Hand-over note, visit to a bottling plant

The customer fills returned and new glass and still unloads pallets by hand. They need a semi-automatic bottle depalletizer. It takes empty bottles off the pallet a whole layer at a time and passes them upright to the line. One operator wheels pallets in with a hand truck and removes the tier sheets.

- Output: 3,000 bottles an hour. Layers hold 150 to 200 bottles and weigh up to 200 kg.
- Bottles: 280 to 330 mm high, with 30 mm necks. Rows are 75 mm apart on the main bottle and 65 to 80 mm on others, never more than 13 rows.
- Pallets: 1,200 × 1,000 mm, long side to the operator, up to 2.1 m tall when loaded. Stacks lean up to 30 mm.
- Line: the outfeed conveyor is on the left, with its top at 1,135 mm.
- Space: 4.4 m wide, 4.2 m deep, 3.9 m clear height. The concrete floor takes anchors, but no pit may be dug. The riggers can land 2,500 kg.
- Guarding: the hall wall closes the right side and the line's guards close the left. We guard the rest to ISO 13855 and ISO 13857. The pallet entrance must have no door.
- Supply: 400 V three-phase, 2.6 kW installed, and air at 6 bar.
- If power or air fails, neither the layer nor any raised part may come down on anyone.
- Surroundings: indoors, with broken glass about. Surfaces that carry bottles are washed.

We expect to sell twenty a year at a middle price. We are a steel and sheet-metal machine builder. That volume pays for no moulds or casting patterns, and the fitters must be able to assemble and service it with ordinary hand tools.

---

**What the layer and the clock ask**

At 3,000 bottles an hour, a layer of 150 lasts 180 s. The hardest lift is a 200 kg layer held out in front of its guides. I estimate 75 kg for the gripping head, 110 kg for trolley and arm, and 200 kg for the lifting beam with its drive. That makes 585 kg in the air.

**1. Lift the layer by its necks**

Sweeping layers off sideways needs each layer level with the line. The top layer of a 2.1 m stack stands on 1,770 mm, so the pallet would have to sink 635 mm into a pit. That is forbidden. Lifting by the necks leaves the pallet on the floor.

A clamp for each bottle would mean up to 200 mechanisms. Instead, 14 bars with inflatable bladders go down between and beside 13 rows. At 75 mm pitch, 30 mm bladders leave 45 mm for a 30 mm neck. Each bladder presses a row with about 600 N at 1 bar. With friction of 0.3, 13 × 2 × 600 × 0.3 gives 4.7 kN against 2.0 kN of load.

The bars sit in slots, so pitches of 65 to 80 mm can be set. Tie rods stop the outer bars from splaying. The head floats 40 mm on four rods, with a sensor at each corner, so it can land without the lift pressing on the glass.

**2. Two rear uprights, not one**

The head crosses 1,770 mm from pallet to table. On a single central column, 385 kg at 0.885 m to one side gives 3.3 kN m. Rollers 450 mm apart would each take 7.4 kN from that alone. Two uprights 1,750 mm apart turn this moment into chain load.

The forward overhang remains. Head and layer give 275 × 9.81 × 1.03 = 2.8 kN m about the chains, and about 3.3 kN m with arm and beam. Nearly all of it can fall on one upright, so a roller sees 3.3 / 0.45 = 7.3 kN. The 140 × 140 × 6 upright then bends to about 26 MPa at its hatch, the weakest section. The 100 × 250 × 5 beam takes about 13 MPa in torsion.

**3. Chains, counterweights and drives**

With a full head over the table, the left chain carries 385 × 1,840/1,750 + 200 × 955/1,750 = 514 kg, or 5.0 kN. Each side therefore gets its own 12B-2 chain, which breaks at about 11 times that.

| Axis | Needed | Available |
|---|---|---|
| Lift, 1.1 kW | (585 − 210) × 9.81 × 0.058 = 213 N m plus rolling drag | 7.5 × 50 × 0.7 = 262 N m; reducer rated 340 |
| Traverse, 0.37 kW | 385 kg to 0.25 m/s in 0.5 s: 0.2 kN plus rolling drag | 1.0 kN |
| Frame lift, 0.55 kW | (110 − 85) × 9.81 = 0.25 kN plus roller friction | 2.3 kN |
| Mat, 0.37 kW | about 40 N m at friction 0.25 | 120 N m |

The two 105 kg counterweights run inside the uprights. Without them the lift would need 333 N m, more than the 262 N m that its motor is rated to give. The top shaft is two 35 mm ends joined by a 45 × 5 tube, with fitted bolts in reamed holes.

**4. Hold the stack while its top layer leaves**

A frame comes down round the stack, and four bars close on the layer below. Open, they leave 1,290 × 1,130 mm; closed, 1,090 × 930 mm. Each 25 mm cylinder pushes with 295 N at 6 bar. The frame rides on a front column, which also carries the control panel. A tube and two braces tie the column to the portal. Floor stops and flared guides place the pallet.

**5. Hand over upright**

An acetal mat 1,220 mm wide receives the layer, with its top at 1,140 mm. A bevelled dead plate at 1,138 mm reaches over the mat's curve to within 28 mm of the flat run, so bottles don't tip into the gap. The frame of the table is stainless 304 because it is washed.

**6. Nothing comes down, nobody reaches in**

The three raised axes have brake motors. A check valve keeps the bladders full. Three spring bolts, held back by air, shoot into racks beside the rails when a chain switch trips, a guard opens or air fails.

The entrance has a light barrier with 14 mm resolution. It passes about 405 mm in front of the frame's cowl. ISO 13855 asks 2,000 mm/s × 0.2 s = 400 mm.

**Making twenty a year**

- Structure: sawn S235 tube and laser-cut plate, welded and painted. Thin walls take rivet nuts.
- Covers, cabinet and table sides: laser-cut and folded sheet, with an inside bend radius of 1.25 times the thickness.
- Lift shafts: C45 bar, with keyways and ground seats. The pulley shaft is turned.
- Gripper bars: aluminium profile cut to length and drilled; the bladder's keel slides into its groove.
- Faces of the centring bars: HDPE, sawn and drilled. The mat's wear strips also have a routed slot at one end so they can grow.
- Bought: gearmotors, chains, sprockets, belt, combined rollers and their rails, bearings, cylinders, bladders, mat, valves and electrics.

**Cables and hoses**

A floor-standing duct leads up from the cabinet. One hanging carrier feeds the beam, one in a tray feeds the arm, and a third feeds the centring frame. Power and signals leave the cabinet by separate ports.

**Assembly and service**

1. Weld and paint the frames. Slide each lift counterweight into its upright through the open foot, and block it with an M12 screw. While the column still lies down, slide the frame's counterweight in from its top, with its chain already joined.
2. Set up, level and anchor the column and the right-hand upright, bring the beam's rollers into its rail, then close up with the left-hand upright. Level and anchor that too.
3. Fit centring frame, catches and end stops.
4. Add the column's hood with the frame's drive, then lift shaft, gearmotor and top frame. Join the lift chains to their counterweights through the hatches, then remove the blocking screws.
5. Fit the trolley with its welded arm, then the belt; build and leak-test the head on a bench, then hang it.
6. Set up table, cabinet, cables, guards and pallet guides.
7. Teach layer heights; test brakes, catches and stopping time under load.

The blocking screws stay in the uprights' feet for later service.

**Check against the brief**

The model that follows lacks the changes named below, chiefly straightening a leaning layer, closing the entrance above the barrier, higher fences, burst valves for the bladders and finer catch racks. All of them hold up its release.

- Output: met by calculation. The deepest pick takes about 75 s and clearing the mat 13 s, against 180 s. The rest is for sheets and pallet changes.
- 200 kg layer: met for the drive: it needs 213 of 262 N m, which leaves 49 N m for rolling drag and starting. Grip on wet glass is to be tested.
- Bottle height: met. At the bottom of its stroke the bladder meets necks about 245 to 275 mm above a 144 mm pallet.
- Row pitch: 75 mm met in a straight layer if bottles keep within 7.5 / 6 = 1.25 mm, as errors add up over six rows from the middle. At 65 mm a neck has only 2.5 mm each side to enter, or 0.4 mm a row; at 80 mm the bladders must fill 20 mm. Both are to be tested, and the bars are reset by hand. The customer's bottle tolerances must show whether 65 mm needs slimmer bladders.
- Pallet 2.1 m tall: met; the parked frame is 2,440 mm up. The frame passes a 30 mm lean, with 45 mm free on the tighter sides, less 5 mm of pallet play. But a neck has only 7.5 mm each side to enter between the bladders, so picking from a stack that leans 30 mm is missed. The frame's bars must first push the top layer straight against stops, with larger cylinders, as that takes at least 200 × 9.81 × 0.3 = 590 N. They need a longer stroke too, as 13 rows at 65 mm are only 845 mm deep and the closed bars leave 930 mm; this is to be tested. At the bay's mouth, the post that shields the light barrier's sender stands only 7 mm outside the pallet's line, and the corner post 5 mm, so a leaning stack on that line could strike them. A floor guide 30 mm inside the line leads the pallet past both and past the fence panel behind, which leaves 35 mm for the lean. Only at the panel's far end, where the guide already bends away by 18 mm, is it 45 − 18 = 27 mm, so a stack that leans 30 mm can brush the panel there if its pallet is pressed against the guide. The guide's straight must run 45 mm farther, to the panel's end. Its ends are bent out, to take in the full pallet at the front and the empty one on its way back. The front end is bent out by only 20 mm, so a pallet less than 30 − 20 = 10 mm inside the line strikes it. Until that bend is widened past the line, the operator must steer to the right of that, for which the 1.6 m opening leaves room.
- Line height: met, with small steps down from 1,140 to 1,138 to 1,135 mm. But at its nine-toothed sprockets the mat pulses by 73 × (1 − cos 20°) = 4.4 mm, more than the first step, so bottles can catch on the dead plate. Its height has to be worked out with the mat's maker.
- Space: met, at about 3.95 × 3.95 m with the gate shut, and 3.47 m high. A stop on its post holds the open gate at 70°, clear of the wall; it then takes the depth to 4.1 m. Swung on to 106°, it would need 1.0 × (cos 50° − cos 86°) = 0.57 m more width, about 4.5 m in all. No pit.
- Mass: met at about 2,100 kg of the 2,500 kg that the riggers can land, an estimate to be confirmed by weighing.
- Supply: met. The motors total 2.39 kW and the controls' 24 V supply adds 24 × 5 = 120 W, which makes 2.51 of 2.6 kW. No cylinder needs more than 6 bar.
- Guarding: the barrier's distance allows a stop in 405 / 2,000 = 0.2 s, which is to be tested; 100 mm farther in, it would allow only 0.15 s. Reaching over its top is missed: at 1,965 mm, ISO 13855 adds at least 400 mm while the frame passes that height. The barrier must reach up to a fixed panel that closes the opening above the stacks. The panel's lower edge has to be worked out from how far the customer's truck lifts a 2.1 m stack, then the barrier's length and the posts that carry both. Reaching over the fences is missed too: at 2.0 m high, ISO 13857 asks 600 mm to parts moving at that height. The centring frame's slide passes 1,018 − 891 = 127 mm behind the strip that joins the front fence to the column, and about as close to the sheet on the column's other side. The beam's roller cheeks pass 1,490 − 1,193 = 297 mm behind the rear fence. Fences, strip and sheet must be raised there to 2.5 m, where 100 mm is enough.
- Power or air failure: brakes and check valve are to be tested under load. Missed where a chain or brake gives way as well: the catch racks have a 100 mm pitch, so a carriage can drop before it is caught. They need a finer pitch, to be worked out from the strength of teeth and bolts, and from the time a bolt takes to enter a gap while the carriage falls.
- Washing: met by material where bottles rest or hang: acetal, stainless 304 and EPDM. The table's bearing housings are painted cast iron and will need touching up, so stainless ones should replace them.
- Broken glass: missed. A shard that cuts one bladder can empty all 14 through their shared manifold. Each branch needs a valve that shuts on a burst, still to be sized.
- Ordinary hand tools: met. The bolt holes of the lift shafts and their torque tube must be reamed together, which a fitter can't do on site. Spares therefore come as a set of both shafts and the tube, reamed in our shop, and only have to be bolted up.
- Middle price: not costed. No moulds or patterns are needed, but the gripper bars' special profile needs an extrusion die, still to be costed with the rest.

One more trade-off: the dead plate sags about 0.5 mm under bottles, out of its 2 mm clearance to the mat.

design.py (build123d, millimetres) builds the pieces and their assembly, and ends with product, the parts list, where each made piece names the folder of its shop programs. Part 1 of 7:

FILE: design.py
"""Bottle depalletizer: a chain-lifted beam, a belt-driven arm with a head of inflatable bars, a centring frame and a mat table."""

import math
from collections import defaultdict
from contextlib import contextmanager

from build123d import *


# ---------------------------------------------------------------- sizes
# The origin is on the floor, in line with the front column, on the centre line of pallet and table.
# Tubes are (width, height, wall).
BAY_X, TABLE_X = 880, -890  # centres of the 1200 x 1000 pallet and of the layer on the table
LIFT_STROKE, FRAME_STROKE, OVERRUN = 2100, 2200, 20
CLEAR = {4: 4.5, 5: 5.5, 6: 6.6, 8: 9, 10: 11, 12: 13.5, 14: 15.5, 16: 17.5}  # ISO 273
RIVET_HOLE, RIVET_L = {4: 6.1, 5: 7.1, 6: 9.1}, {4: 8, 5: 9, 6: 11}  # rivet nuts, for walls too thin to tap
ACCESS = {6: 11.5, 10: 17.5}  # lets a cap screw through one wall of a tube
PITCH = {4: 0.7, 5: 0.8, 6: 1, 8: 1.25, 10: 1.5, 12: 1.75, 16: 2}
KEY = {25: (8, 7, 4), 35: (10, 8, 5)}  # DIN 6885 by shaft: width, height, depth in the shaft
END_THREAD = {8: 19, 10: 23}  # depths of the tapped holes in the ends of rods and shafts
FOOT_T, PLATE_T, CAP_T = 15, 10, 3

# Guides: combined rollers in channel rails
RAIL, RAIL_FLANGE = (86.5, 36, 7), 12  # the roller maker's profile: 7.3 kN on one roller bends a flange to 100 MPa
ROLLER_D, ROLLER_STAND = 62, 50  # from the rail's back to the plate that carries the roller
ROLLER_FLANGE, ROLLER_SCREWS = (100, 60, 10), (80, 40)
CHEEK_T, CHEEK_W, CHEEK_REACH, CHEEK_Z = 12, 193, 148, (2440, 3010)
ROLLER_Z, CHEEK_PORT, CHEEK_RIB, CHEEK_RIB_IN = (2500, 2950), (30, 2640), (120, 120), 10
BUFFER_D, BUFFER_H = 40, 30
STOP, STOP_L, STOP_SCREWS, STOP_SCREW_UP = (80, 60, 8), 100, (-33, -11, 11, 33), 22
STOP_BUFFER = (56, 0)
LIFT_STOPS = (CHEEK_Z[0] - LIFT_STROKE - BUFFER_H, CHEEK_Z[1] + OVERRUN + BUFFER_H)
FRAME_STOPS = (CHEEK_Z[0] - FRAME_STROKE - BUFFER_H, LIFT_STOPS[1])
# A limit sensor looks at its carriage from the side, out of its path. Over the last 70 before the buffer it lets the inverter only creep that way.
LIMIT_LUG, LIMIT_REACH, LIMIT_STAND = (40, 130, 5), 110, 18  # the lug, its hole, its distance from the carriage
# Thread, length and stand-out
SENSORS = {"Limit sensor": (18, 60, 11), "Chain switch": (18, 60, 20), "Float sensor": (12, 50, 26)}
LIMIT_HOLE, FLOAT_HOLE, SENSOR_NUT_T = 18.5, 12.5, 4

# Chains to ISO 606 and counterweights. The frame hangs on a 12B-1; the beam hangs on two 12B-2, as either may carry nearly all of it
CHAIN_PITCH, SPROCKET_TEETH, CHAIN_R, SPROCKET_HUB = 19.05, 19, 58, (62, 40)
ROW_PITCH, TOOTH_W = 19.46, 11
SPROCKET_ROWS, SPROCKET_SCREW = {25: 0, 35: ROW_PITCH}, {25: 13, 35: 0}  # by bore: span of the rows of teeth, place of the set screw
LUG, LUG_L, LUG_Z, LUG_OUT = (60, 80, 8), 120, 2740, 32  # an angle, open to a spanner from the side and from below
CHAIN_SWITCH_LUG, CHAIN_SWITCH_OUT, CHAIN_SWITCH_Z = (48, 180, 5), 44, (2900, 2962)  # heights on the beam and on the slide
ANCHOR_THREAD, ANCHOR_EYE, ANCHOR_DEPTH, ANCHOR_PIN = 125, 20, 55, 5.8
DUPLEX_HEAD = (18, 8)  # width, and height of the bridge under its two eyes; it passes the hole in a shoe
LIFT_WEIGHT, FRAME_WEIGHT, WEIGHT_Z = (120, 120, 930), (200, 90, 600), 70
SHOE_T, SHOE_SCREWS, SHOE_WASHER = 15, 80, (24, 8.4, 2)
SHOE_PLAY, SEAM_RELIEF = 4, (24, 2)  # EN 10219 lets the bore close by 3.2, and the tube's seam stands proud inside
HATCH, HATCH_Z, HATCH_COVER, HATCH_SCREWS = (40, 27, 8), 1110, (110, 290, 5), (70, 266)  # reaches the weight's chain link and shoes
HATCH_D = 50  # the hatch is two rows of overlapping holes from a core drill: their span, pitch and number stand above
BLOCKING_Z = 900  # an M12 screw, kept in the upright's foot, holds the weight here for transport and service

# Fall catches. Air holds each bolt back; when it is dumped, a spring shoots the bolt into a rack beside the rail.
CATCH_AT, CATCH_BOLT, CATCH_STROKE, CATCH_SCREWS = (75.5, 2725), (20, 30), 40, 76  # from the cheek's root, and height
CATCH_BODY, CATCH_PISTON, CATCH_FLANGE_T = (50, 88), (40, 68, 80), 8
CATCH_RACK, CATCH_PITCH, CATCH_TOOTH, CATCH_TEETH = (70, 12), 100, (40, 28), 23
CATCH_RACK_TOP = CATCH_AT[1] - CATCH_BOLT[0] / 2 - 10  # a parked carriage could drop 10

# End brackets of the cable carriers: length, width, span of the screws
CARRIER_BRACKETS, BRACKET_H, BAND_UP = {"Wide carrier bracket": (78, 90, 64), "Narrow carrier bracket": (60, 70, 40)}, 30, 16
NARROW_SCREWS = CARRIER_BRACKETS["Narrow carrier bracket"][2]
SLIDE_CARRIER_OUT, SLIDE_CARRIER_Z = 57, (1520, 2560)  # from the slide plate; heights of the fixed and the moving end

# Gearmotors: worm centres, case width, bore, bolt circle, motor, its flange, its length, with brake and encoder
LIFT_DRIVE = (90, 140, 35, 130, 156, 200, 390, True)  # size 90 is rated 340 N m at 50:1; a full head asks 215
FRAME_DRIVE = (63, 104, 25, 95, 156, 120, 330, True)
TRAVERSE_DRIVE = (50, 88, 25, 85, 138, 105, 300, True)
TABLE_DRIVE = (63, 104, 25, 95, 138, 105, 220, False)
TORQUE_T, POST_D, POST_SPAN, WHEEL_COLLAR = 8, 25, 90, 22
LONG_POST, SHORT_POST, LIFT_POSTS, SMALL_POSTS = 80, 52, 125, 95  # lengths; distances from the shaft
BEARING = {25: (99, 68, 36), 35: (130, 90, 44)}  # UCFL205 and UCFL207: bolt span, width, height
BEARING_FLANGE, BEARING_BOLT = 13, {25: 14, 35: 16}

# Rear portal
UPRIGHT, UPRIGHT_X, UPRIGHT_Y, UPRIGHT_TOP = (140, 140, 6), (-800, 950), 1148, 3180
UPRIGHT_FOOT, UPRIGHT_ANCHORS = (300, 270), (240, 210)
TIE, TIE_Z, TIE_PLATE, TIE_PAD_T, TIE_SCREWS = (100, 100, 4), 135, (116, 220), 12, (70, 170)
LIFT_SHAFT_D, LIFT_SHAFT_Y, LIFT_SHAFT_Z = 35, UPRIGHT_Y - CHAIN_R, 3255
CROWN_FRONT, CROWN_BACK, CROWN_Z, CROWN_LIP = -90, 145, (3130, 3330), 3210
CROWN_HALF, CROWN_FRONT_T = UPRIGHT[0] / 2 + PLATE_T, 4
PAD, PAD_SCREWS, PAD_Y = (160, 310), (100, 264), LIFT_SHAFT_Y + 19
LIFT_DRIVE_X = UPRIGHT_X[1] + CROWN_HALF + LONG_POST + TORQUE_T + LIFT_DRIVE[1] / 2
LEFT_SHAFT_X, RIGHT_SHAFT_X = (-932, -560), (710, LIFT_DRIVE_X + LIFT_DRIVE[1] / 2)
TORQUE_TUBE, TUBE_LAP, LAP_D = (45, 5), 100, 34.7  # joins the two short shafts
FITTED_BOLTS, FITTED_HOLE, FITTED_L = (25, 75), 11, 65  # DIN 609 M10, in H7 holes that are reamed through tube and shaft together
SPROCKET_KEY, LIFT_KEY, HUB_KEY, DRIVE_KEY = 45, 80, 32, 70

# Top frame
TOP_BEAM, SPINE, TOP_Z, TOP_FRONT = (100, 100, 4), (250, 100, 4), 3400, 1080
TOP_X = (UPRIGHT_X[0] - CROWN_HALF, UPRIGHT_X[1] + CROWN_HALF)
BRACE_ANGLE, BRACE_FEET = 30, (-815, 960)
BRACE_RELIEF, BRACE_RELIEF_IN = 25, 120  # room for the tip of a screw in the pad below
SPINE_PLATE, SPINE_PLATE_Z, SPINE_SCREWS, SPINE_SCREW_Z = (250, 205), 3354.5, (160, 45), 3297
BOX_PLATE, BOX_PLATE_AT, TOP_BOX_X = (290, 165, 5), (65, 1050), 5

# Front column
COLUMN, COLUMN_Y, COLUMN_TOP = (230, 120, 6), -846, 3190
COLUMN_FRONT = COLUMN_Y - COLUMN[1] / 2
COLUMN_FOOT = (-450, 172, -1020, -690)
COLUMN_ANCHORS = [(x, y) for x in (-240, 145) for y in (-980, -730)]
BLOCK = (230, 110, 5)  # rings of tube that carry the covers and lead the cables
BLOCK_Y, PANEL_Y = COLUMN_FRONT - BLOCK[1] / 2, COLUMN_FRONT - BLOCK[1]
RING_H, RING_Z, RING_SCREWS = 80, (1054, 1860, 2634), (20, 60)
PLINTH_TOP, PLINTH_SIDE_Z, PLINTH_PORT_Z = 265, 245, 60
PLINTH_SCREWS = [(x, z) for x in (-88, 88) for z in (40, 135)]
SPLICE_Z = (2716, 2926)
SPLICE_SCREWS = [(x, z) for x in (-85, 85) for z in (2743, 2802, 2845, 2902)]
COVER_T, COVER_DEPTH = 2, 100
PLINTH_COVER, LOWER_COVER, PANEL_COVER = (17, 225), (227, 1093), (1095, 2714)
LOWER_SCREWS = (PLINTH_SIDE_Z, RING_Z[0] + RING_SCREWS[0])
PANEL_SCREWS = (RING_Z[0] + RING_SCREWS[1], RING_Z[1] + RING_SCREWS[0], RING_Z[2] + RING_SCREWS[1])
NAMEPLATE, NAMEPLATE_Z = (154, 94, 1), 277
SCREEN, SCREEN_BACK, SCREEN_GLASS, SCREEN_SCREWS, SCREEN_Z = (150, 204, 10), (116, 170, 45), (98, 125), (132, 186), 1500
BUTTON_HOLE, BUTTON_X, BUTTON_Z, STOP_BUTTON_Z = 22.3, (-53, 0, 53), (1358, 1307, 1256), 1198  # IEC 60947-5-1, 22 mm
LEGEND = (30, 45, 1)
HOOD_W, HOOD_BACK, HOOD_Z, HOOD_FRONT_T, HOOD_SKIRT = 254, -612, (3220, 3457), 6, (270, 2918)
HOOD_TAB_Z, HOOD_SCREW_Z, HOOD_SCREWS = 3130, 3160, (56, 30)
HOOD_SHIM = (80, 50, (HOOD_W - COLUMN[0]) / 2 - PLATE_T)  # the hood goes on with this play, and is shimmed to the tube as it comes
LID_T, LID_SCREW_Y, HOOD_PORT = 3, (-980, -660), (-940, 3400)
FRAME_SHAFT_D, FRAME_SHAFT_Y, FRAME_SHAFT_Z = 25, COLUMN_Y + CHAIN_R, 3270
FRAME_DRIVE_X = -(HOOD_W / 2 + SHORT_POST + TORQUE_T + FRAME_DRIVE[1] / 2)
FRAME_SHAFT_X = (FRAME_DRIVE_X - FRAME_DRIVE[1] / 2, 168)
TOWER_Z, TOWER_OUT, TOWER_D, TOWER_SCREWS, TOWER_BASE, LAMP_H = 3035, 85, 70, 64, (88, 218), 67
SLIM, SLIM_X, SLIM_TOP, SLIM_PORT_Z = (100, 200, 3), -372, 3236, (1600, 3034)
SLIM_Y = COLUMN_FRONT + SLIM[1] / 2
STRAP_T, STRAP_Z, STRAP_X = 5, (2991, 3076), (-426, -280, -25)
STRAP_SCREWS = [(SLIM_X + x, z) for x in (-33, -11, 11, 33) for z in (3012, 3056)]
STRAP_COLUMN_SCREWS = [(x, 3034) for x in (-85, -45)]

# Centring frame
FRAME, FRAME_L, FRAME_W, FRAME_Z = (50, 100, 3), 1490, 1380, 2490
SIGHT_HOLE, SIGHT_X = 45, 640
SLIDE_T, SLIDE_EAR, SLIDE_HORN = 8, 310, (235, 2900)
SLIDE_HALF = COLUMN[0] / 2 + ROLLER_STAND + CHEEK_T
SLIDE_Y = -FRAME_W / 2 - SLIDE_T
SLIDE_CARRIER_Y = SLIDE_Y - SLIDE_CARRIER_OUT  # the plane of the frame's cable carrier, in front of the table
SLIDE_GUSSET = (125, 330)
SLIDE_RIB, SLIDE_RIB_Z = 68, (2495, 2990)  # tie the cheeks together where the rollers push them sideways
GUIDE_SPAN, GUIDE_D, GUIDE_L, GUIDE_PLAY = 600, 16, 215, 0.08
BUSH_D, BUSH_FLANGE, BUSH_SCREWS = 25, (50, 8), 38
CYLINDER_PLATE, CYLINDER_SCREWS = (110, 70), (84, 44)
CYLINDER_L, CYLINDER_STROKE, ROD_SHOULDER = 165, 100, 28  # ISO 6432, bore 25
BAR, BAR_FACE_T, LONG_BAR, SHORT_BAR, SIDE_BARS_OUT = (60, 20), 8, 1200, 910, 35
BAR_GAP = {"Long": 47, "Short": 22}  # to the rail: the long bars close from 1130 to 930, the short ones from 1290 to 1090
PUSH_ROD, LONG_PUSH_ROD = ((18, PLATE_T + FRAME[0] + BAR_GAP[size] - ROD_SHOULDER) for size in ("Short", "Long"))
FACE_SCREWS = (-430, -150, 150, 430)
COWL, COWL_LAP, COWL_T, COWL_SCREWS = (250, 300, 100), 45, 2, 170
VALVE_X, VALVE_SCREWS, DISTRIBUTOR_X, DISTRIBUTOR_SCREWS = 260, 100, 385, 110
SLIDE_BOX_Z, STACK_EYE_X, CELL_SCREWS = 2620, 390, 56

# Lifting beam
BEAM, BEAM_Y, BEAM_Z = (100, 250, 5), 950, 2705
BEAM_X, BEAM_BACK = (BAY_X + TABLE_X) / 2, BEAM_Y + BEAM[0] / 2
SHELF, SHELF_ROLLERS = (580, 125, 12), 360
BEAM_SPAN = BAY_X - TABLE_X + SHELF[0] + 2 * (OVERRUN + BUFFER_H)  # between the end plates
BEAM_FLANGE_T, BEAM_SCREWS = 12, (50, 190)
BEAM_L = BEAM_SPAN - 2 * BEAM_FLANGE_T
END_PLATE = (-90, 65, -260, 380)  # about the beam's axis
END_BUFFER_UP = BEAM[1] / 2 + ROLLER_STAND + SHELF[2] / 2
END_SENSOR_Y, BELT_WINDOW = -50, 46
BELT_W, BELT_T, BELT_Y, PULLEY_D, PULLEY_W, PULLEY_TEETH = 32, 2.5, 934.5, 100, 40, 32  # AT10
DRIVE_OUT, IDLER_OUT, IDLER_SLEEVE, IDLER_PLAY = 75, 62, 50, 0.3  # from the end plates
IDLER_LUG_END, TENSION_LUG, EYE_BOLT = 35, (40, 38), (25, 14, 70)  # two DIN 444 M12 eye bolts pull the idler along its slots
PULLEY_X = (BEAM_X - BEAM_SPAN / 2 - PLATE_T - DRIVE_OUT, BEAM_X + BEAM_SPAN / 2 + PLATE_T + IDLER_OUT)
DRIVE_SHELF, DRIVE_SHELF_UP, DRIVE_COLLAR = (150, 124), 40, (32, 30)
END_WASHER = (35, 4)
GUARD_Z, GUARD_OUT, GUARD_SCREW_Z = (-260, 125), 145, (-200, 70)
TRAY, TRAY_Z, TRAY_SCREWS, TRAY_SCREW_UP, TRAY_PORT_X, TRAY_FIXED_X = (100, 70, 2), 3015, 44, 35, 420, 300
EYE_BAR, EYE_BAR_Y, EYE_BAR_Z, EYE_BAR_SCREWS, EYE_Z, EYE_SCREWS = 20, -65, (-525, -150), (-235, -175), -425, 80
CARRIER_X, CARRIER_Y, CARRIER_LUG = 605, 1137.5, (80, 190, 6)  # midway between beam and duct, so that the loop hangs in one plane
BEAM_BOX_X, BOX_SCREWS = 420, 130

# Trolley and arm
TROLLEY, TROLLEY_Z = (500, 12), (2445, 2965)
BELT_BLOCK_T = 12
TROLLEY_BACK = BELT_Y - PULLEY_D / 2 - BELT_T - BELT_BLOCK_T
TROLLEY_FRONT = TROLLEY_BACK - TROLLEY[1]
CLAMP, CLAMP_SCREWS = (160, 76), (110, 50)
BELT_PITCH, BELT_TOOTH = 10, (5, 7.4, 2.5)  # AT10: tip, root, height
ARM, ARM_Z, ARM_SPAN, ARM_NOSE = (60, 120, 4), 2900, 440, 600
HANGERS = (830, 600)  # the four rods of the head, in x and y
ARM_START = -HANGERS[1] / 2 + ARM[0] / 2
ARM_GUSSET = (290, 380)
DECK = (500, 400, 3)
MAST, MAST_X, MAST_Z, MAST_SCREWS = (60, 135, 3), 130, (2905, 3165), 34
YOKE, YOKE_SEAT = (890, 60, 15), 25
YOKE_TOP = ARM_Z - ARM[1] / 2
HANGER_BUSH, HANGER_D, HANGER_FOOT_D, HEAD_FLOAT = (32, 75), 17, 30, 40
# A bush guides only on a short land, so the head can cock by 4 degrees on one bottle and never locks on its rods.
HANGER_PRESS, HANGER_PLAY, HANGER_RELIEFS = 0.08, 0.8, ((20, 22), (25, 60))  # bore and depth from below and from above
SENSOR_LUG, FLOAT_GAP = (40, 102, 5), 1.5  # at each corner a sensor sees the hanger's washer until the head lands
SENSOR_LUG_X = (END_WASHER[0] - HANGERS[0]) / 2 + FLOAT_GAP + SENSORS["Float sensor"][2]
GRIP_VALVE_AT, REGULATOR_AT, PRESSURE_SWITCH_AT, ARM_BOX_AT = (-50, -210), (-165, -200), (90, -150), (0, 60)

# Gripper head
BARS, BAR_PITCH, BAR_PITCHES, GRIPPER_L, GRIPPER_TOP = 14, 75, (65, 80), 1160, 2623
GRIPPER = (16, 92, 2)
BLADDER, SWELL, STEM_DOWN, NECK_D = (30, 61), 20, 26, 30
TIE_ROD_DOWN, FLANK_END = 50, 5  # three rods through all the bars keep the outer ones from splaying
BLADDER_CHEEK, BLADDER_CHEEK_SCREW_DOWN = (12, 63, 143), 76  # backs an outer bladder: thickness, top and bottom under the bar's top
BLADDER_CHEEK_SCREWS = (-550, -390, -230, -80, 80, 230, 390, 550)
KEEL = (4, 3, 9, 4)  # neck and head, each wide and high
BAR_Y = [(k - (BARS - 1) / 2) * BAR_PITCH for k in range(BARS)]
END_CLAMP, END_SCREW_DOWN, SCREW_PORT = (16, 100, 3), 8, 5 - PITCH[5]
RACK, RACK_L, RACK_SPAN = (50, 30, 3), 1080, 1040
HEAD_TUBE, HEAD_TUBE_L, HEAD_TUBE_Y = (30, 30, 3), 1170, (-450, -300, 300, 450)
HEAD_TUBE_TOP = GRIPPER_TOP + RACK[1] + HEAD_TUBE[1]
HANGER_L = YOKE_TOP + HANGER_BUSH[1] - HEAD_TUBE_TOP
MANIFOLD, MANIFOLD_LIP, MANIFOLD_BORE, MANIFOLD_L, MANIFOLD_X = 30, (22, 4), 14.5, 1060, 570
MANIFOLD_SCREW_X = -27
EYE_LUG, EYE_LUG_X, EYE_LUG_LAP, LAYER_EYE_X, LAYER_EYE_UP = (90, 130, 3), -530, 20, -560, 55

# Table
TABLE_MID, TABLE_L, TABLE_HALF_W, TABLE_Z, TABLE_T, TABLE_FLANGE = -975, 1550, 660, (870, 1178), 3, 40
MAT_SPAN, MAT_Z, MAT_R, MAT_T, MAT_W, MAT_PITCH = 1370, 1060, 70, 10, 1220, 50
MAT_SPROCKET_Y = (-540, -270, 0, 270, 540)
LEG_SPAN, LEG_TOP, LEG_BOTTOM, LEG_Z, LEG_DEPTH = 1020, 280, 184, 123, 70
LEG_SCREWS, LEG_SCREW_IN, LEG_SOLE_T = 180, 24, 8
STRETCHER, STRETCHER_Z = (60, 60, 2), 225
TABLE_INSIDE = 2 * (TABLE_HALF_W - TABLE_T)
CROSS, CROSS_X = (40, 40, 2), (-520, 0, 520)
BEARER, BEARER_L, BEARERS, BEARER_PITCH, STRIP_T, STRIP_SCREWS = (30, 30, 2), 1180, 8, 150, 6, 1100
STRIP_SLOT = 10  # lets the strip grow and shrink: the screw in it is set just slack, with thread locker
MAT_SHAFT, MAT_SHAFT_L, STUB_COLLAR, STUB_SPIGOT = (40, 40, 3), 1280, (40, 5), (33.5, 30)
TABLE_DRIVE_Y = TABLE_HALF_W + SHORT_POST + TORQUE_T + TABLE_DRIVE[1] / 2
SHORT_JOURNAL, LONG_JOURNAL = 55, TABLE_DRIVE_Y + TABLE_DRIVE[1] / 2 - MAT_SHAFT_L / 2 - STUB_COLLAR[1]
DEAD_PLATE, DEAD_PLATE_X = (112, 5), -1744  # the outfeed conveyor of the line starts here
DEAD_NOSE, DEAD_BEVEL = 1, 20  # bevelled underneath, its nose reaches over the mat's curve and takes the bottles upright
DEAD_EAR, DEAD_EAR_SCREWS, DEAD_EAR_IN = (88, 138, 5), 90, 20  # a tube between two ears carries the plate: it sags 0.5 under the bottles
SIDE_GUIDE, SIDE_GUIDE_L, SIDE_GUIDE_SCREWS = (140, 30, 2), 1500, 1000

# Guards
POST, FENCE_Z, FENCE_BOLT_Z, POST_FOOT, POST_ANCHORS = (60, 60, 3), (115, 2010), (220, 270, 1915, 1965), (120, 140, 8), 104
FENCE, FENCE_MID, FENCE_MID_Z = (30, 30, 2), (20, 20, 2), 1080
WIDE_PANEL, NARROW_PANEL, GATE_PANEL, BAY_PANEL, MESH = 1435, 800, 1000, 500, (30, 67, 3)
FRONT_FENCE = (-1730, -1140, 0)  # first post, and the panel's angle
REAR_FENCES = [(-1530, 1490, 0), (257, 2157, -24)]  # the gate follows in line with the second
# The hall's wall closes the cell on the right, and the guards of the outfeed line close it on the left
INFILL = (300, 1880, 90)  # a post with two strips shuts the way between cabinet and fence
GATE_GAP, GATE_HINGE_Z, GATE_AJAR, GATE_OPEN, GATE_PIN_OUT = 20, (330, 1860), 16, 70, 20
GATE_STOP, GATE_STOP_Z = (20, 70, 8), 120  # where its edge starts and ends along the gate, and its thickness; it meets the gate below the mesh
# Flange, and its place behind the post's middle. They leave 10 to the column and 16 to the cabinet: by ISO 13857 a finger reaches 80 and 120 there.
FILLERS, FILLER_T = {"Filler strip": (82, 30), "Column filler": (78, 122), "Cabinet filler": (84, -30)}, 2
NOTICES = {"White notice": ((280, 200), (-860, 1490)), "Yellow notice": ((200, 290), (-480, 1245))}
BARRIER_POST, CORNER_POST, BARRIER_X, BARRIER_Y = (40, 40, 3), (50, 50, 3), (250, 1965), -1280
CURTAIN, CURTAIN_Z, CURTAIN_CAP, CURTAIN_STAND = (35, 40), (285, 1965), 40, 3
# The sender stands behind the fender, and the beams pass 405 in front of the frame's cowl. ISO 13855 asks 400 for 14 mm beams and a stop in 0.2 s.
SENDER_Y = -1472
FENDER, FENDER_X, FENDER_Y, FENDER_TOP, RESET_Z = (90, 55, 3), 228, -1550, 2035, 860
STAY_T, STAY_HEIGHTS, STAY_Z, STAY_SCREWS, STAY_SCREW_X = 2, (90, 2015), (150, 1935), 70, 205
PALLET_STOP, PALLET_STOP_L, PALLET_STOP_SPAN, PALLET_STOP_ANCHORS = (80, 80, 8), 250, 900, 110  # the truck's forks pass between the two
PALLET_GUIDE_L, PALLET_GUIDE_Y, PALLET_FLARE, PALLET_PLAY = 200, 300, 20, 5  # the flares bring in a pallet that is 70 off
PALLET = (1200, 1000)
# The entry guide keeps a leaning stack off fender and corner post: thickness and height, distance inside the pallet's line, ends of its straight
ENTRY_GUIDE, ENTRY_IN, ENTRY_Y = (8, 70), 30, (-1640, -800)
ENTRY_FLARES = ((20, 50), (40, 100))  # how far each end is bent out, and over what length: front, back
GUIDE_SOLE, GUIDE_SOLE_Y = (50, 60, PLATE_T), (-1627, -1401, -1160, -830)  # they stand between the posts' feet, and hold the guide above them

# Cabinet and cable duct
CABINET, CABINET_X, CABINET_Y, CABINET_Z = (800, 400, 2), -140, 1290, (100, 2040)
SKID, SKID_SPAN, SKID_ANCHORS = (100, 60, 6), 680, 280
GEAR_PLATE, GEAR_Z, GEAR_BOLTS, SPACER = (680, 1640, 2.5), 1185, (610, 1570), (20, 20)
DIN_L, DIN_Z, DIN_SCREWS = 560, (560, 280), 520  # EN 60715, 35 x 7.5
INVERTER, INVERTER_X, INVERTER_Z, INVERTER_SCREWS = (75, 145, 140), (-210, -70, 70, 210), -40, 165
DOOR_LIP, DOOR_GAP, DOOR_PLAY, DOOR_OPEN = 30, 3, 5, 188.2  # it opens until it lies on the fence
GASKET, DOOR_LAP = (10, 4.5), 3  # it laps the cabinet's edge and is squeezed by a third
RESISTOR_Z, RESISTOR_SCREWS = -620, 180  # takes what the lift gives back when it lowers a layer
DOOR_HINGE_Z, HINGE_OUT, HINGE_LEAF = (250, 1070, 1890), 14, (20, 36, 3)
DOOR_PIN = (36.5, 45)  # shoulder and tip: a lock nut keeps the door on each pin
LOCK_Z, LOCK_IN, LOCK_DEPTH, LOCK_CAM, KEEPER, KEEPER_L = (600, 1550), 45, 20, (35, 20, 4), (20, 20, 3), 80
FILTER_AT, FILTER_CUT, FILTER_SCREWS, FAN_DEPTH = ((150, 520), (150, 1900)), 125, 136, 70  # air goes in low and out high
SWITCH_AT, GLAND_AT, AIR_AT, AIR_SCREWS = (275, 1500), (275, 300), (255, 1000), 110  # on the left wall: depth, height
AIR_GLANDS, EARTH_AT = ((235, 660), (195, 660), (275, 660)), (320, 420)  # frame, bladders, the beam's catches
DUMP_AT, DUMP_SCREWS, DUMP_GLAND = (255, 770), 80, (255, 850)
HANDLE_X, HANDLE_SPAN = 372, 110  # from the cabinet's middle
DOOR_EARTH_X, FOOT_EARTH_Y, TABLE_EARTH = -330, 105, (-340, -94)  # from the middles of door, foot and table side
DUCT, DUCT_X, DUCT_Y, DUCT_TOP, DUCT_LUG_Z = (100, 100, 3), 310, 1325, 3040, 1800
DUCT_PORT_D, DUCT_PORT_Z, DUCT_SCREW_Z = 50, (120, 800, 1900, 2080), (1230, 1850)  # floor, cabinet, carrier, gate
CABINET_PORTS, DUCT_PORT_BACK = 80, 15  # power and signals have a port each

RIGHT, BACK, UP = Vector(1, 0, 0), Vector(0, 1, 0), Vector(0, 0, 1)
LEFT, FRONT, DOWN = -RIGHT, -BACK, -UP
STANDING = (Align.CENTER, Align.CENTER, Align.MIN)
HANGING = (Align.CENTER, Align.CENTER, Align.MAX)
SUBTRACT = Mode.SUBTRACT
CENTRE = [(0, 0)]


# ---------------------------------------------------------------- features
def at(x=0, y=0, z=0, up=UP, along=None):
    """A place whose z points along up. On an upright face, its y points to the ceiling unless along says otherwise."""
    if along is None:
        along = RIGHT if abs(up.Z) > 0.5 else UP.cross(up)
    return Location(Plane((x, y, z), x_dir=along, z_dir=up))


def grid(dx, dy, x=0, y=0):
    """Two or four points, dx and dy apart, about (x, y)."""
    return [(x + u, y + v) for u in sorted({-dx / 2, dx / 2}) for v in sorted({-dy / 2, dy / 2})]


def bolt_circle(d):
    return grid(d / math.sqrt(2), d / math.sqrt(2))


def pierce(d, points=CENTRE):
    """Round holes in the open sketch."""
    with Locations(*points):
        Circle(d / 2, mode=SUBTRACT)


def window(w, h, points=CENTRE, r=5):
    with Locations(*points):
        RectangleRounded(w, h, r, mode=SUBTRACT)


def panel(x0, x1, y0, y1, r=0):
    """A rectangle between limits, in the open sketch."""
    with Locations(((x0 + x1) / 2, (y0 + y1) / 2)):
        RectangleRounded(x1 - x0, y1 - y0, r) if r else Rectangle(x1 - x0, y1 - y0)


def holes(d, depth, face, points=CENTRE):
    """Holes from a face into the open part."""
    with Locations(*[face * Pos(*p) for p in points]):
        Cylinder(d / 2, depth, align=HANGING, mode=SUBTRACT)


def blind_threads(d, depth, face, points=CENTRE):
    """Tapped holes, with the tap drill three pitches deeper."""
    holes(d, depth, face, points)
    holes(d - PITCH[d], depth + 3 * PITCH[d], face, points)


def screw_seats(d, across, wall, face, points=CENTRE):
    """For cap screws that go in at a face of a tube and bear on its far wall."""
    holes(CLEAR[d], across, face, points)
    holes(ACCESS[d], 2 * wall, face, points)


def chamfered_holes(d, mouth, depth, face, points=CENTRE):
    with Locations(*[face * Pos(*p) for p in points]):
        CounterSinkHole(d / 2, mouth / 2, depth, 90)


def seat_mouth(d):
    """Of the seat for an ISO 10642 screw, 0.3 below the face."""
    return 2.24 * d + 0.6


def countersunk(d, depth, face, points):
    chamfered_holes(CLEAR[d], seat_mouth(d), depth, face, points)


def disc(d, z0, z1, place=Pos(), mode=Mode.ADD):
    with Locations(place * Pos(0, 0, z0)):
        Cylinder(d / 2, z1 - z0, align=STANDING, mode=mode)


def block(x0, x1, y0, y1, z0, z1, mode=Mode.ADD):
    with Locations((x0, y0, z0)):
        Box(x1 - x0, y1 - y0, z1 - z0, align=Align.MIN, mode=mode)


def hexagon(across, z0, z1, mode=Mode.ADD):
    with BuildSketch(Plane.XY.offset(z0)) as flats:
        RegularPolygon(across / 2, 6, major_radius=False)
    extrude(flats.sketch, z1 - z0, mode=mode)


def box_section(w, h, wall):
    """EN 10219 hollow section."""
    with BuildSketch() as section:
        RectangleRounded(w, h, 2 * wall)
        RectangleRounded(w - 2 * wall, h - 2 * wall, wall, mode=SUBTRACT)
    return section.sketch


def channel_section(w, h, wall):
    with BuildSketch() as section:
        Rectangle(w, h, align=(Align.CENTER, Align.MIN))
        with Locations((0, wall)):
            Rectangle(w - 2 * wall, h, align=(Align.CENTER, Align.MIN), mode=SUBTRACT)
    return section.sketch


def angle_section(w, h, wall):
    with BuildSketch() as section:
        Rectangle(w, wall, align=Align.MIN)
        Rectangle(wall, h, align=Align.MIN)
    return section.sketch


def turned(profile, mode=Mode.ADD):
    """Revolves an outline of (radius, z) about z."""
    with BuildSketch(Plane.XZ) as half:
        Polygon(*profile, align=None)
    revolve(half.sketch, Axis.Z, mode=mode)


def bend_room(t):
    """What a right-angled bend takes of the outer size: the inner radius of 1.25 t, and t."""
    return 2.25 * t


def flange(start, end, height, t):
    """Folds a flange up from an edge of the sheet that lies on z = 0, to the left of start-end."""
    start, end, outer = Vector(start), Vector(end), bend_room(t)
    with BuildSketch(Plane(end, x_dir=(end - start).cross(UP), z_dir=start - end)) as section:
        with Locations((0, outer)):
            Circle(outer)
            Circle(outer - t, mode=SUBTRACT)
            Rectangle(outer, outer, align=(Align.MIN, Align.MAX), mode=Mode.INTERSECT)
        with Locations((outer - t, outer)):
            Rectangle(t, height - outer, align=Align.MIN)
    extrude(section.sketch, (end - start).length)


def folded_channel(w, depth, t, y0, y1):
    """A sheet channel, w over its flanges, that runs along y and opens to +z."""
    half = w / 2 - bend_room(t)
    block(-half, half, y0, y1, 0, t)
    flange((half, y0), (half, y1), depth, t)
    flange((-half, y1), (-half, y0), depth, t)


def keyway(d, middle, length):
    """A round-ended keyway on the +x side of a shaft along z."""
    width, _, depth = KEY[d]
    with BuildSketch(Plane((d / 2 - depth, 0, middle), x_dir=UP, z_dir=RIGHT)) as slot:
        SlotOverall(length, width)
    extrude(slot.sketch, depth + 1, mode=SUBTRACT)


def keyed_bore(d, z0, z1):
    width, height, depth = KEY[d]
    turned([(0, z0), (d / 2 + 1, z0), (d / 2, z0 + 1), (d / 2, z1 - 1), (d / 2 + 1, z1), (0, z1)], SUBTRACT)
    block(0, d / 2 - depth + height + 0.3, -width / 2, width / 2, z0, z1, SUBTRACT)


def stop_holes(stops):
    return [(x, z) for z in (stops[0] - STOP_SCREW_UP, stops[1] + STOP_SCREW_UP) for x in STOP_SCREWS]


def roller_holes():
    return [p for z in ROLLER_Z for p in grid(*ROLLER_SCREWS[::-1], CHEEK_REACH, z - CHEEK_Z[0])]


def tube(section, length):
    with BuildPart() as part:
        extrude(box_section(*section), length)
    return part.part


def tube_cap(section):
    """Closes a tube's end, with a vent for the welder."""
    w, h, wall = section
    with BuildPart() as part:
        with BuildSketch():
            RectangleRounded(w - wall, h - wall, 1.5 * wall)
            pierce(3.5, [(0, 3 * wall - h / 2)])
        extrude(amount=CAP_T)
    return part.part


def sleeve_profile(d, bore, length, edge=0.5):
    """The outline of a turned sleeve with broken outer edges."""
    return [(bore / 2, 0), (d / 2 - edge, 0), (d / 2, edge), (d / 2, length - edge), (d / 2 - edge, length), (bore / 2, length)]


# ---------------------------------------------------------------- guides, chains and drives: pieces that the axes share
def make_roller_cheek():
    height = CHEEK_Z[1] - CHEEK_Z[0]
    with BuildPart() as part:
        with BuildSketch():
            Rectangle(CHEEK_W, height, align=Align.MIN)
            pierce(CLEAR[10], roller_holes())
            window(36, 44, [(CHEEK_PORT[0], CHEEK_PORT[1] - CHEEK_Z[0])], 8)  # cable way
            catch = (CATCH_AT[0], CATCH_AT[1] - CHEEK_Z[0])
            with Locations(catch):
                Rectangle(CATCH_BOLT[1] + 1, CATCH_BOLT[0] + 1, mode=SUBTRACT)
            pierce(8, grid(0, CATCH_SCREWS, *catch))
            pierce(5, grid(0, NARROW_SCREWS, SLIDE_CARRIER_OUT, SLIDE_CARRIER_Z[1] - CHEEK_Z[0]))
        extrude(amount=CHEEK_T)
    return part.part


def make_cheek_rib():
    return gusset(*CHEEK_RIB, PLATE_T)


def make_stop_bracket():
    with BuildPart() as part:
        extrude(angle_section(*STOP), STOP_L / 2, both=True)
        holes(CLEAR[6], STOP[2], at(STOP[2], up=RIGHT), [(STOP_SCREW_UP, z) for z in STOP_SCREWS])
        holes(8, STOP[2], at(up=FRONT), [STOP_BUFFER])
    return part.part


def sensor_lug(size, hole, height):
    w, h, t = size
    with BuildPart() as part:
        with BuildSketch():
            Rectangle(w, h, align=(Align.CENTER, Align.MIN))
            pierce(hole, [(0, height)])
        extrude(amount=t)
    return part.part


def make_limit_lug():
    return sensor_lug(LIMIT_LUG, LIMIT_HOLE, LIMIT_REACH)


def make_chain_switch_lug():
    return sensor_lug(CHAIN_SWITCH_LUG, LIMIT_HOLE, CHAIN_SWITCH_Z[0] - LUG_Z - LUG[2])


def make_chain_lug():
    with BuildPart() as part:
        extrude(angle_section(*LUG), LUG_L / 2, both=True)
        holes(CLEAR[16], LUG[2], at(LUG_OUT, LUG[2], 0, BACK))
    return part.part


def make_catch_rack():
    """x = 0 is the face of the tube that carries the rail, y = 0 the top tooth's seat. The teeth stand out as far as the rail."""
    (w, t), (tooth, depth), tip = CATCH_RACK, CATCH_TOOTH, RAIL[1]
    gap = CATCH_PITCH - tooth
    with BuildPart() as part:
        with BuildSketch():
            panel(tip - w, tip, -(CATCH_TEETH - 1) * CATCH_PITCH - tooth, 0)
            window(2 * depth, gap, [(tip, gap / 2 - k * CATCH_PITCH) for k in range(1, CATCH_TEETH)], 2)
        extrude(amount=t)
    return part.part


def counterweight(w, h, length):
    """In the open part."""
    Box(w, h, length, align=STANDING)
    blind_threads(16, ANCHOR_DEPTH + 5, at(z=length))
    for end in (at(z=length), at(up=DOWN)):
        blind_threads(8, 18, end, grid(SHOE_SCREWS, 0))


BLOCKING_FACE = at(-LIFT_WEIGHT[0] / 2, 0, BLOCKING_Z - WEIGHT_Z, LEFT)


def make_lift_counterweight():
    with BuildPart() as part:
        counterweight(*LIFT_WEIGHT)
        blind_threads(12, 20, BLOCKING_FACE)
    return part.part


def make_frame_counterweight():
    with BuildPart() as part:
        counterweight(*FRAME_WEIGHT)
    return part.part


def shoe(w, h, wall):
    across, deep, (relief_w, relief) = w - 2 * wall - SHOE_PLAY, h - 2 * wall - SHOE_PLAY, SEAM_RELIEF
    with BuildPart() as part:
        with BuildSketch():
            RectangleRounded(across, deep, 2 * wall)
            window(relief_w, 2 * relief, grid(0, deep), 1)
            window(2 * relief, relief_w, grid(across, 0), 1)
            pierce(36)
            pierce(CLEAR[8], grid(SHOE_SCREWS, 0))
        extrude(amount=SHOE_T)
    return part.part


def make_lift_shoe():
    return shoe(*UPRIGHT)


def make_frame_shoe():
    return shoe(*COLUMN)


def flange_screw(drive):
    return 10 if drive is LIFT_DRIVE else 8


def torque_plate(drive, reach):
    bore, circle = drive[2:4]
    with BuildPart() as part:
        with BuildSketch():
            panel(-reach - 18, circle / 2 + 5, -POST_SPAN / 2 - 18, POST_SPAN / 2 + 18, 15)
            pierce(bore + 20)
            pierce(CLEAR[flange_screw(drive)], bolt_circle(circle))
            pierce(CLEAR[10], grid(0, POST_SPAN, -reach))
        extrude(amount=TORQUE_T)
    return part.part


def make_large_torque_plate():
    return torque_plate(LIFT_DRIVE, LIFT_POSTS)


def make_small_torque_plate():
    return torque_plate(FRAME_DRIVE, SMALL_POSTS)


def sleeve(d, bore, length):
    with BuildPart() as part:
        turned(sleeve_profile(d, bore, length))
    return part.part


def make_long_torque_post():
    return sleeve(POST_D, CLEAR[10], LONG_POST)


def make_short_torque_post():
    return sleeve(POST_D, CLEAR[10], SHORT_POST)


def make_end_washer():
    return sleeve(END_WASHER[0], CLEAR[8], END_WASHER[1])


# ---------------------------------------------------------------- rear portal
HATCH_HOLES = [p for k in range(HATCH[2]) for p in grid(HATCH[0], 0, 0, HATCH_Z + (k - (HATCH[2] - 1) / 2) * HATCH[1])]


def make_upright():
    inner_face, outer_face = (at(side.X * UPRIGHT[0] / 2, 0, -FOOT_T, side) for side in (RIGHT, LEFT))
    with BuildPart() as part:
        extrude(box_section(*UPRIGHT), UPRIGHT_TOP - FOOT_T)
        holes(6, UPRIGHT[2], inner_face, stop_holes(LIFT_STOPS))
        holes(6, UPRIGHT[2], outer_face, grid(*HATCH_SCREWS, 0, HATCH_Z))
        holes(CLEAR[12], UPRIGHT[2], outer_face, [(0, BLOCKING_Z)])
        holes(HATCH_D, UPRIGHT[2], outer_face, HATCH_HOLES)
    return part.part


def make_hatch_cover():
    with BuildPart() as part:
        with BuildSketch():
            RectangleRounded(*HATCH_COVER[:2], 8)
            pierce(CLEAR[6], grid(*HATCH_SCREWS))
        extrude(amount=HATCH_COVER[2])
    return part.part


def make_upright_foot():
    with BuildPart() as part:
        with BuildSketch():
            RectangleRounded(*UPRIGHT_FOOT, 12)
            window(UPRIGHT[0] - 2 * UPRIGHT[2], UPRIGHT[1] - 2 * UPRIGHT[2], r=UPRIGHT[2])  # lets the counterweight in
            pierce(CLEAR[16], grid(*UPRIGHT_ANCHORS))
            pierce(6, [(0, FOOT_EARTH_Y)])
            pierce(12, [(0, -FOOT_EARTH_Y)])  # keeps the weight's blocking screw
        extrude(amount=FOOT_T)
    return part.part


def make_crown_cheek():
    low, high, lip = (z - LIFT_SHAFT_Z for z in (*CROWN_Z, CROWN_LIP))
    root = UPRIGHT_Y - UPRIGHT[1] / 2 - LIFT_SHAFT_Y
    with BuildPart() as part:
        with BuildSketch():
            Polygon((CROWN_FRONT, lip), (root, low), (CROWN_BACK, low), (CROWN_BACK, high), (CROWN_FRONT, high), align=None)
            pierce(LIFT_SHAFT_D + 15)
            pierce(CLEAR[BEARING_BOLT[LIFT_SHAFT_D]], grid(BEARING[LIFT_SHAFT_D][0], 0))
            pierce(10, grid(0, POST_SPAN, LIFT_POSTS))
        extrude(amount=PLATE_T)
    return part.part


def make_crown_front():
    with BuildPart() as part:
        with BuildSketch():
            Rectangle(UPRIGHT[0], CROWN_Z[1] - CROWN_LIP, align=(Align.CENTER, Align.MIN))
        extrude(amount=CROWN_FRONT_T)
    return part.part


def pad(hole):
    with BuildPart() as part:
        with BuildSketch():
            RectangleRounded(*PAD, 8)
            pierce(hole, grid(*PAD_SCREWS))
        extrude(amount=PLATE_T)
    return part.part


def make_crown_cap():
    return pad(CLEAR[10])


def make_top_pad():
    return pad(10)


TIE_L = UPRIGHT_X[1] - UPRIGHT_X[0] - UPRIGHT[0] - 2 * (TIE_PAD_T + PLATE_T)


def make_base_tie():
    return tube(TIE, TIE_L)


def make_tie_plate():
    with BuildPart() as part:
        with BuildSketch():
            RectangleRounded(*TIE_PLATE, 8)
            pierce(20)
            pierce(CLEAR[10], grid(*TIE_SCREWS))
        extrude(amount=PLATE_T)
    return part.part


def make_tie_pad():
    with BuildPart() as part:
        with BuildSketch():
            RectangleRounded(*TIE_PLATE, 8)
            pierce(10, grid(*TIE_SCREWS))
        extrude(amount=TIE_PAD_T)
    return part.part


def keyed_shaft(profile, d, keyways):
    """In the open part. Keyways are (middle, length)."""
    turned(profile)
    for middle, size in keyways:
        keyway(d, middle, size)


def lapped_profile(length):
    """A lift shaft whose end at z = 0 is ground down to enter the torque tube."""
    r, lap, step = LIFT_SHAFT_D / 2, LAP_D / 2, TUBE_LAP + 5
    return [(0, 0), (lap - 0.3, 0), (lap, 0.3), (lap, step), (r, step), (r, length - 0.5), (r - 0.5, length), (0, length)]


def fitted_holes(d, places):
    holes(FITTED_HOLE, d, at(d / 2, up=RIGHT), [(0, z) for z in places])


LEFT_SHAFT_L, RIGHT_SHAFT_L = LEFT_SHAFT_X[1] - LEFT_SHAFT_X[0], RIGHT_SHAFT_X[1] - RIGHT_SHAFT_X[0]
LEFT_KEYWAYS = [(UPRIGHT_X[0] - LEFT_SHAFT_X[0], SPROCKET_KEY)]
RIGHT_KEYWAYS = [(UPRIGHT_X[1] - RIGHT_SHAFT_X[0], SPROCKET_KEY), (LIFT_DRIVE_X - RIGHT_SHAFT_X[0], LIFT_KEY)]
TUBE_X, TUBE_L = LEFT_SHAFT_X[1] - TUBE_LAP, RIGHT_SHAFT_X[0] - LEFT_SHAFT_X[1] + 2 * TUBE_LAP
TUBE_BOLTS = [z for u in FITTED_BOLTS for z in (TUBE_LAP - u, TUBE_L - TUBE_LAP + u)]


def make_left_lift_shaft():
    with BuildPart() as part:
        keyed_shaft([(r, LEFT_SHAFT_L - z) for r, z in lapped_profile(LEFT_SHAFT_L)[::-1]], LIFT_SHAFT_D, LEFT_KEYWAYS)
        fitted_holes(LIFT_SHAFT_D, [LEFT_SHAFT_L - u for u in FITTED_BOLTS])
    return part.part


def make_right_lift_shaft():
    with BuildPart() as part:
        keyed_shaft(lapped_profile(RIGHT_SHAFT_L), LIFT_SHAFT_D, RIGHT_KEYWAYS)
        fitted_holes(LIFT_SHAFT_D, FITTED_BOLTS)
    return part.part


def make_torque_tube():
    d, wall = TORQUE_TUBE
    with BuildPart() as part:
        disc(d, 0, TUBE_L)
        disc(d - 2 * wall, 0, TUBE_L, mode=SUBTRACT)
        fitted_holes(d, TUBE_BOLTS)
    return part.part


# ---------------------------------------------------------------- top frame
SPINE_START = HOOD_BACK + PLATE_T
SPINE_L, SPINE_PORT_Y, SPINE_PORTS = TOP_FRONT - SPINE_START, 900, 140


def make_top_beam():
    return tube(TOP_BEAM, TOP_X[1] - TOP_X[0])


def make_top_beam_cap():
    return tube_cap(TOP_BEAM)


def make_spine():
    with BuildPart() as part:
        extrude(box_section(*SPINE), SPINE_L)
        holes(DUCT_PORT_D, SPINE[2], at(0, -SPINE[1] / 2, SPINE_PORT_Y - SPINE_START, FRONT), grid(SPINE_PORTS, 0))  # cable ways
    return part.part


def make_spine_plate():
    with BuildPart() as part:
        with BuildSketch():
            RectangleRounded(*SPINE_PLATE, 5)
            window(210, 60, [(0, TOP_Z - SPINE_PLATE_Z)], 10)  # cable way
            pierce(CLEAR[10], grid(*SPINE_SCREWS, 0, SPINE_SCREW_Z - SPINE_PLATE_Z))
        extrude(amount=PLATE_T)
    return part.part


def brace_length(foot):
    return (abs(foot) - SPINE[0] / 2) / math.sin(math.radians(BRACE_ANGLE))


def brace(foot, underside):
    length = brace_length(foot)
    with BuildPart() as part:
        extrude(box_section(*TOP_BEAM), 2 * length, both=True)
        split(bisect_by=Plane.XY.rotated((0, BRACE_ANGLE - 90, 0)), keep=Keep.TOP)
        split(bisect_by=Plane(Pos(0, 0, length) * Rot(0, BRACE_ANGLE, 0)), keep=Keep.BOTTOM)
        holes(BRACE_RELIEF, TOP_BEAM[2], at(0, underside.Y * TOP_BEAM[1] / 2, length - BRACE_RELIEF_IN, underside))
    return part.part


def make_left_brace():
    return brace(BRACE_FEET[0], BACK)


def make_right_brace():
    return brace(BRACE_FEET[1], FRONT)


def make_box_plate():
    w, h, t = BOX_PLATE
    with BuildPart() as part:
        with BuildSketch():
            Rectangle(w, h, align=(Align.CENTER, Align.MAX))
            pierce(5, grid(BOX_SCREWS, 0, TOP_BOX_X - BOX_PLATE_AT[0], -105))
        extrude(amount=t)
    return part.part


# ---------------------------------------------------------------- front column
def make_column():
    w, h, wall = COLUMN
    with BuildPart() as part:
        extrude(box_section(*COLUMN), COLUMN_TOP - FOOT_T)
        for side in (LEFT, RIGHT):
            face = at(side.X * w / 2, 0, -FOOT_T, side)
            holes(6, wall, face, stop_holes(FRAME_STOPS))
            holes(6, wall, face, grid(*HOOD_SCREWS, 0, HOOD_SCREW_Z))
        holes(6, wall, at(0, -h / 2, -FOOT_T, FRONT), STRAP_COLUMN_SCREWS)
    return part.part


def make_column_foot():
    with BuildPart() as part:
        with BuildSketch(Plane((0, -COLUMN_Y, 0))):
            panel(*COLUMN_FOOT, 12)
            pierce(CLEAR[16], COLUMN_ANCHORS)
        extrude(amount=FOOT_T)
    return part.part


def make_cover_ring():
    with BuildPart() as part:
        extrude(box_section(*BLOCK), RING_H)
        for side in (LEFT, RIGHT):
            holes(5, BLOCK[2], at(side.X * BLOCK[0] / 2, up=side), [(0, z) for z in RING_SCREWS])
    return part.part


def make_plinth_block():
    front = at(0, -BLOCK[1] / 2, -FOOT_T, FRONT)
    with BuildPart() as part:
        extrude(box_section(*BLOCK), PLINTH_TOP - FOOT_T)
        holes(5, BLOCK[2], front, PLINTH_SCREWS)
        holes(30, BLOCK[2], front, [(0, PLINTH_PORT_Z)])
        for side in (LEFT, RIGHT):
            holes(5, BLOCK[2], at(side.X * BLOCK[0] / 2, 0, -FOOT_T, side), [(0, PLINTH_SIDE_Z)])
    return part.part


def make_splice_block():
    with BuildPart() as part:
        extrude(box_section(*BLOCK), SPLICE_Z[1] - SPLICE_Z[0])
        holes(CLEAR[10], BLOCK[2], at(0, -BLOCK[1] / 2, -SPLICE_Z[0], FRONT), SPLICE_SCREWS)
    return part.part


def column_cover(heights, screw_heights=()):
    """The channel that the three covers share, in the open part; y = 0 is its lower edge."""
    width = BLOCK[0] + 2 * COVER_T
    folded_channel(width, COVER_DEPTH, COVER_T, 0, heights[1] - heights[0])
    for z in screw_heights:
        holes(CLEAR[5], width, at(width / 2, z - heights[0], COVER_T + BLOCK[1] / 2, RIGHT))

def make_plinth_cover():
    front = at(0, -PLINTH_COVER[0], COVER_T)
    with BuildPart() as part:
        column_cover(PLINTH_COVER)
        holes(CLEAR[5], COVER_T, front, PLINTH_SCREWS)
        with BuildSketch(Plane(front)):
            with Locations((0, PLINTH_PORT_Z)):
                RectangleRounded(32, 38, 4)
        extrude(amount=-COVER_T, mode=SUBTRACT)
    return part.part


def make_lower_cover():
    with BuildPart() as part:
        column_cover(LOWER_COVER, LOWER_SCREWS)
    return part.part


def make_panel_cover():
    front = at(0, -PANEL_COVER[0], COVER_T)
    with BuildPart() as part:
        column_cover(PANEL_COVER, PANEL_SCREWS)
        holes(BUTTON_HOLE, COVER_T, front, [(x, z) for x in BUTTON_X for z in BUTTON_Z] + [(0, STOP_BUTTON_Z)])
        holes(CLEAR[4], COVER_T, front, grid(*SCREEN_SCREWS, 0, SCREEN_Z))
        with BuildSketch(Plane(front * Pos(0, SCREEN_Z))):
            RectangleRounded(SCREEN_BACK[0] + 2, SCREEN_BACK[1] + 2, 2)
        extrude(amount=-COVER_T, mode=SUBTRACT)
    return part.part


def make_nameplate():
    with BuildPart() as part:
        with BuildSketch():
            RectangleRounded(*NAMEPLATE[:2], 3)
        extrude(amount=NAMEPLATE[2])
    return part.part


def make_hood_front():
    skirt_w, skirt_top = HOOD_SKIRT
    with BuildPart() as part:
        with BuildSketch(Plane((0, -SPLICE_Z[0], 0))):
            panel(-HOOD_W / 2, HOOD_W / 2, SPLICE_Z[0], HOOD_Z[1])
            panel(-skirt_w / 2, skirt_w / 2, SPLICE_Z[0], skirt_top, 4)
            pierce(CLEAR[10], SPLICE_SCREWS)
            pierce(5, grid(0, TOWER_SCREWS, 0, TOWER_Z))
            pierce(14, [(0, TOWER_Z)])
        extrude(amount=HOOD_FRONT_T)
    return part.part


def make_hood_side():
    with BuildPart() as part:
        with BuildSketch(Plane((-FRAME_SHAFT_Y, -FRAME_SHAFT_Z, 0))):
            panel(PANEL_Y, HOOD_BACK - PLATE_T, *HOOD_Z)
            panel(COLUMN_FRONT, COLUMN_FRONT + COLUMN[1], HOOD_TAB_Z, HOOD_Z[1])
            pierce(FRAME_SHAFT_D + 15, [(FRAME_SHAFT_Y, FRAME_SHAFT_Z)])
            pierce(CLEAR[BEARING_BOLT[FRAME_SHAFT_D]], grid(BEARING[FRAME_SHAFT_D][0], 0, FRAME_SHAFT_Y, FRAME_SHAFT_Z))
            pierce(10, grid(0, POST_SPAN, FRAME_SHAFT_Y - SMALL_POSTS, FRAME_SHAFT_Z))
            pierce(CLEAR[6], grid(*HOOD_SCREWS, COLUMN_Y, HOOD_SCREW_Z))
            pierce(DUCT_PORT_D, [HOOD_PORT])
        extrude(amount=PLATE_T)
        top_edge = at(-FRAME_SHAFT_Y, HOOD_Z[1] - FRAME_SHAFT_Z, PLATE_T / 2, BACK, RIGHT)
        blind_threads(5, 12, top_edge, [(y, 0) for y in LID_SCREW_Y])
    return part.part


def make_hood_shim():
    with BuildPart() as part:
        with BuildSketch():
            RectangleRounded(*HOOD_SHIM[:2], 3)
            pierce(CLEAR[6], grid(*HOOD_SCREWS))
        extrude(amount=HOOD_SHIM[2])
    return part.part


def make_hood_back():
    with BuildPart() as part:
        with BuildSketch(Plane((0, -HOOD_Z[0], 0))):
            panel(-HOOD_W / 2, HOOD_W / 2, *HOOD_Z)
            window(200, 60, [(0, TOP_Z)], 10)  # cable way
            pierce(10, grid(*SPINE_SCREWS, 0, SPINE_SCREW_Z))
        extrude(amount=PLATE_T)
    return part.part


LID_SCREWS = [(x, y) for x, _ in grid(HOOD_W - PLATE_T, 0) for y in LID_SCREW_Y]


def make_hood_lid():
    with BuildPart() as part:
        with BuildSketch(Plane((0, -FRAME_SHAFT_Y, 0))):
            panel(-HOOD_W / 2 - 2, HOOD_W / 2 + 2, PANEL_Y - HOOD_FRONT_T, HOOD_BACK, 3)
            pierce(CLEAR[5], LID_SCREWS)
        extrude(amount=LID_T)
    return part.part


FRAME_SHAFT_L = FRAME_SHAFT_X[1] - FRAME_SHAFT_X[0]
FRAME_KEYWAYS = [(FRAME_DRIVE_X - FRAME_SHAFT_X[0], DRIVE_KEY), (-FRAME_SHAFT_X[0], HUB_KEY)]


def make_frame_shaft():
    with BuildPart() as part:
        keyed_shaft(sleeve_profile(FRAME_SHAFT_D, 0, FRAME_SHAFT_L), FRAME_SHAFT_D, FRAME_KEYWAYS)
    return part.part


def make_slim_upright():
    w, h, wall = SLIM
    with BuildPart() as part:
        extrude(box_section(*SLIM), SLIM_TOP - CAP_T - FOOT_T)
        holes(RIVET_HOLE[6], wall, at(-SLIM_X, -h / 2, -FOOT_T, FRONT), STRAP_SCREWS)
        holes(DUCT_PORT_D, wall, at(w / 2, 0, -FOOT_T, RIGHT), [(0, z) for z in SLIM_PORT_Z])  # cable ways
        holes(RIVET_HOLE[5], wall, at(w / 2, SLIDE_CARRIER_Y - SLIM_Y, -FOOT_T, RIGHT), grid(0, NARROW_SCREWS, 0, SLIDE_CARRIER_Z[0]))
    return part.part


def make_slim_cap():
    return tube_cap(SLIM)


def make_strap():
    left, step, right = STRAP_X
    with BuildPart() as part:
        with BuildSketch(Plane((-SLIM_X, -STRAP_Z[0], 0))):
            panel(left, step, STRAP_Z[0], SLIM_TOP)
            panel(left, right, *STRAP_Z)
            pierce(CLEAR[6], STRAP_SCREWS + STRAP_COLUMN_SCREWS)
        extrude(amount=STRAP_T)
    return part.part


# ---------------------------------------------------------------- centring frame
def frame_rail(length, cowl=True):
    """The tube that all four rails share, in the open part: along z about its middle, the outer face at +x."""
    outer = at(FRAME[0] / 2, up=RIGHT, along=DOWN)
    extrude(box_section(*FRAME), length / 2, both=True)
    holes(BUSH_D + 0.5, FRAME[0], outer, CENTRE + grid(GUIDE_SPAN, 0))
    holes(RIVET_HOLE[6], FRAME[2], outer, grid(*CYLINDER_SCREWS))
    holes(RIVET_HOLE[5], FRAME[2], outer, grid(GUIDE_SPAN, BUSH_SCREWS))
    if cowl:
        holes(RIVET_HOLE[6], FRAME[2], at(0, FRAME[1] / 2, 0, BACK, UP), grid(COWL_SCREWS, 0))
    return outer
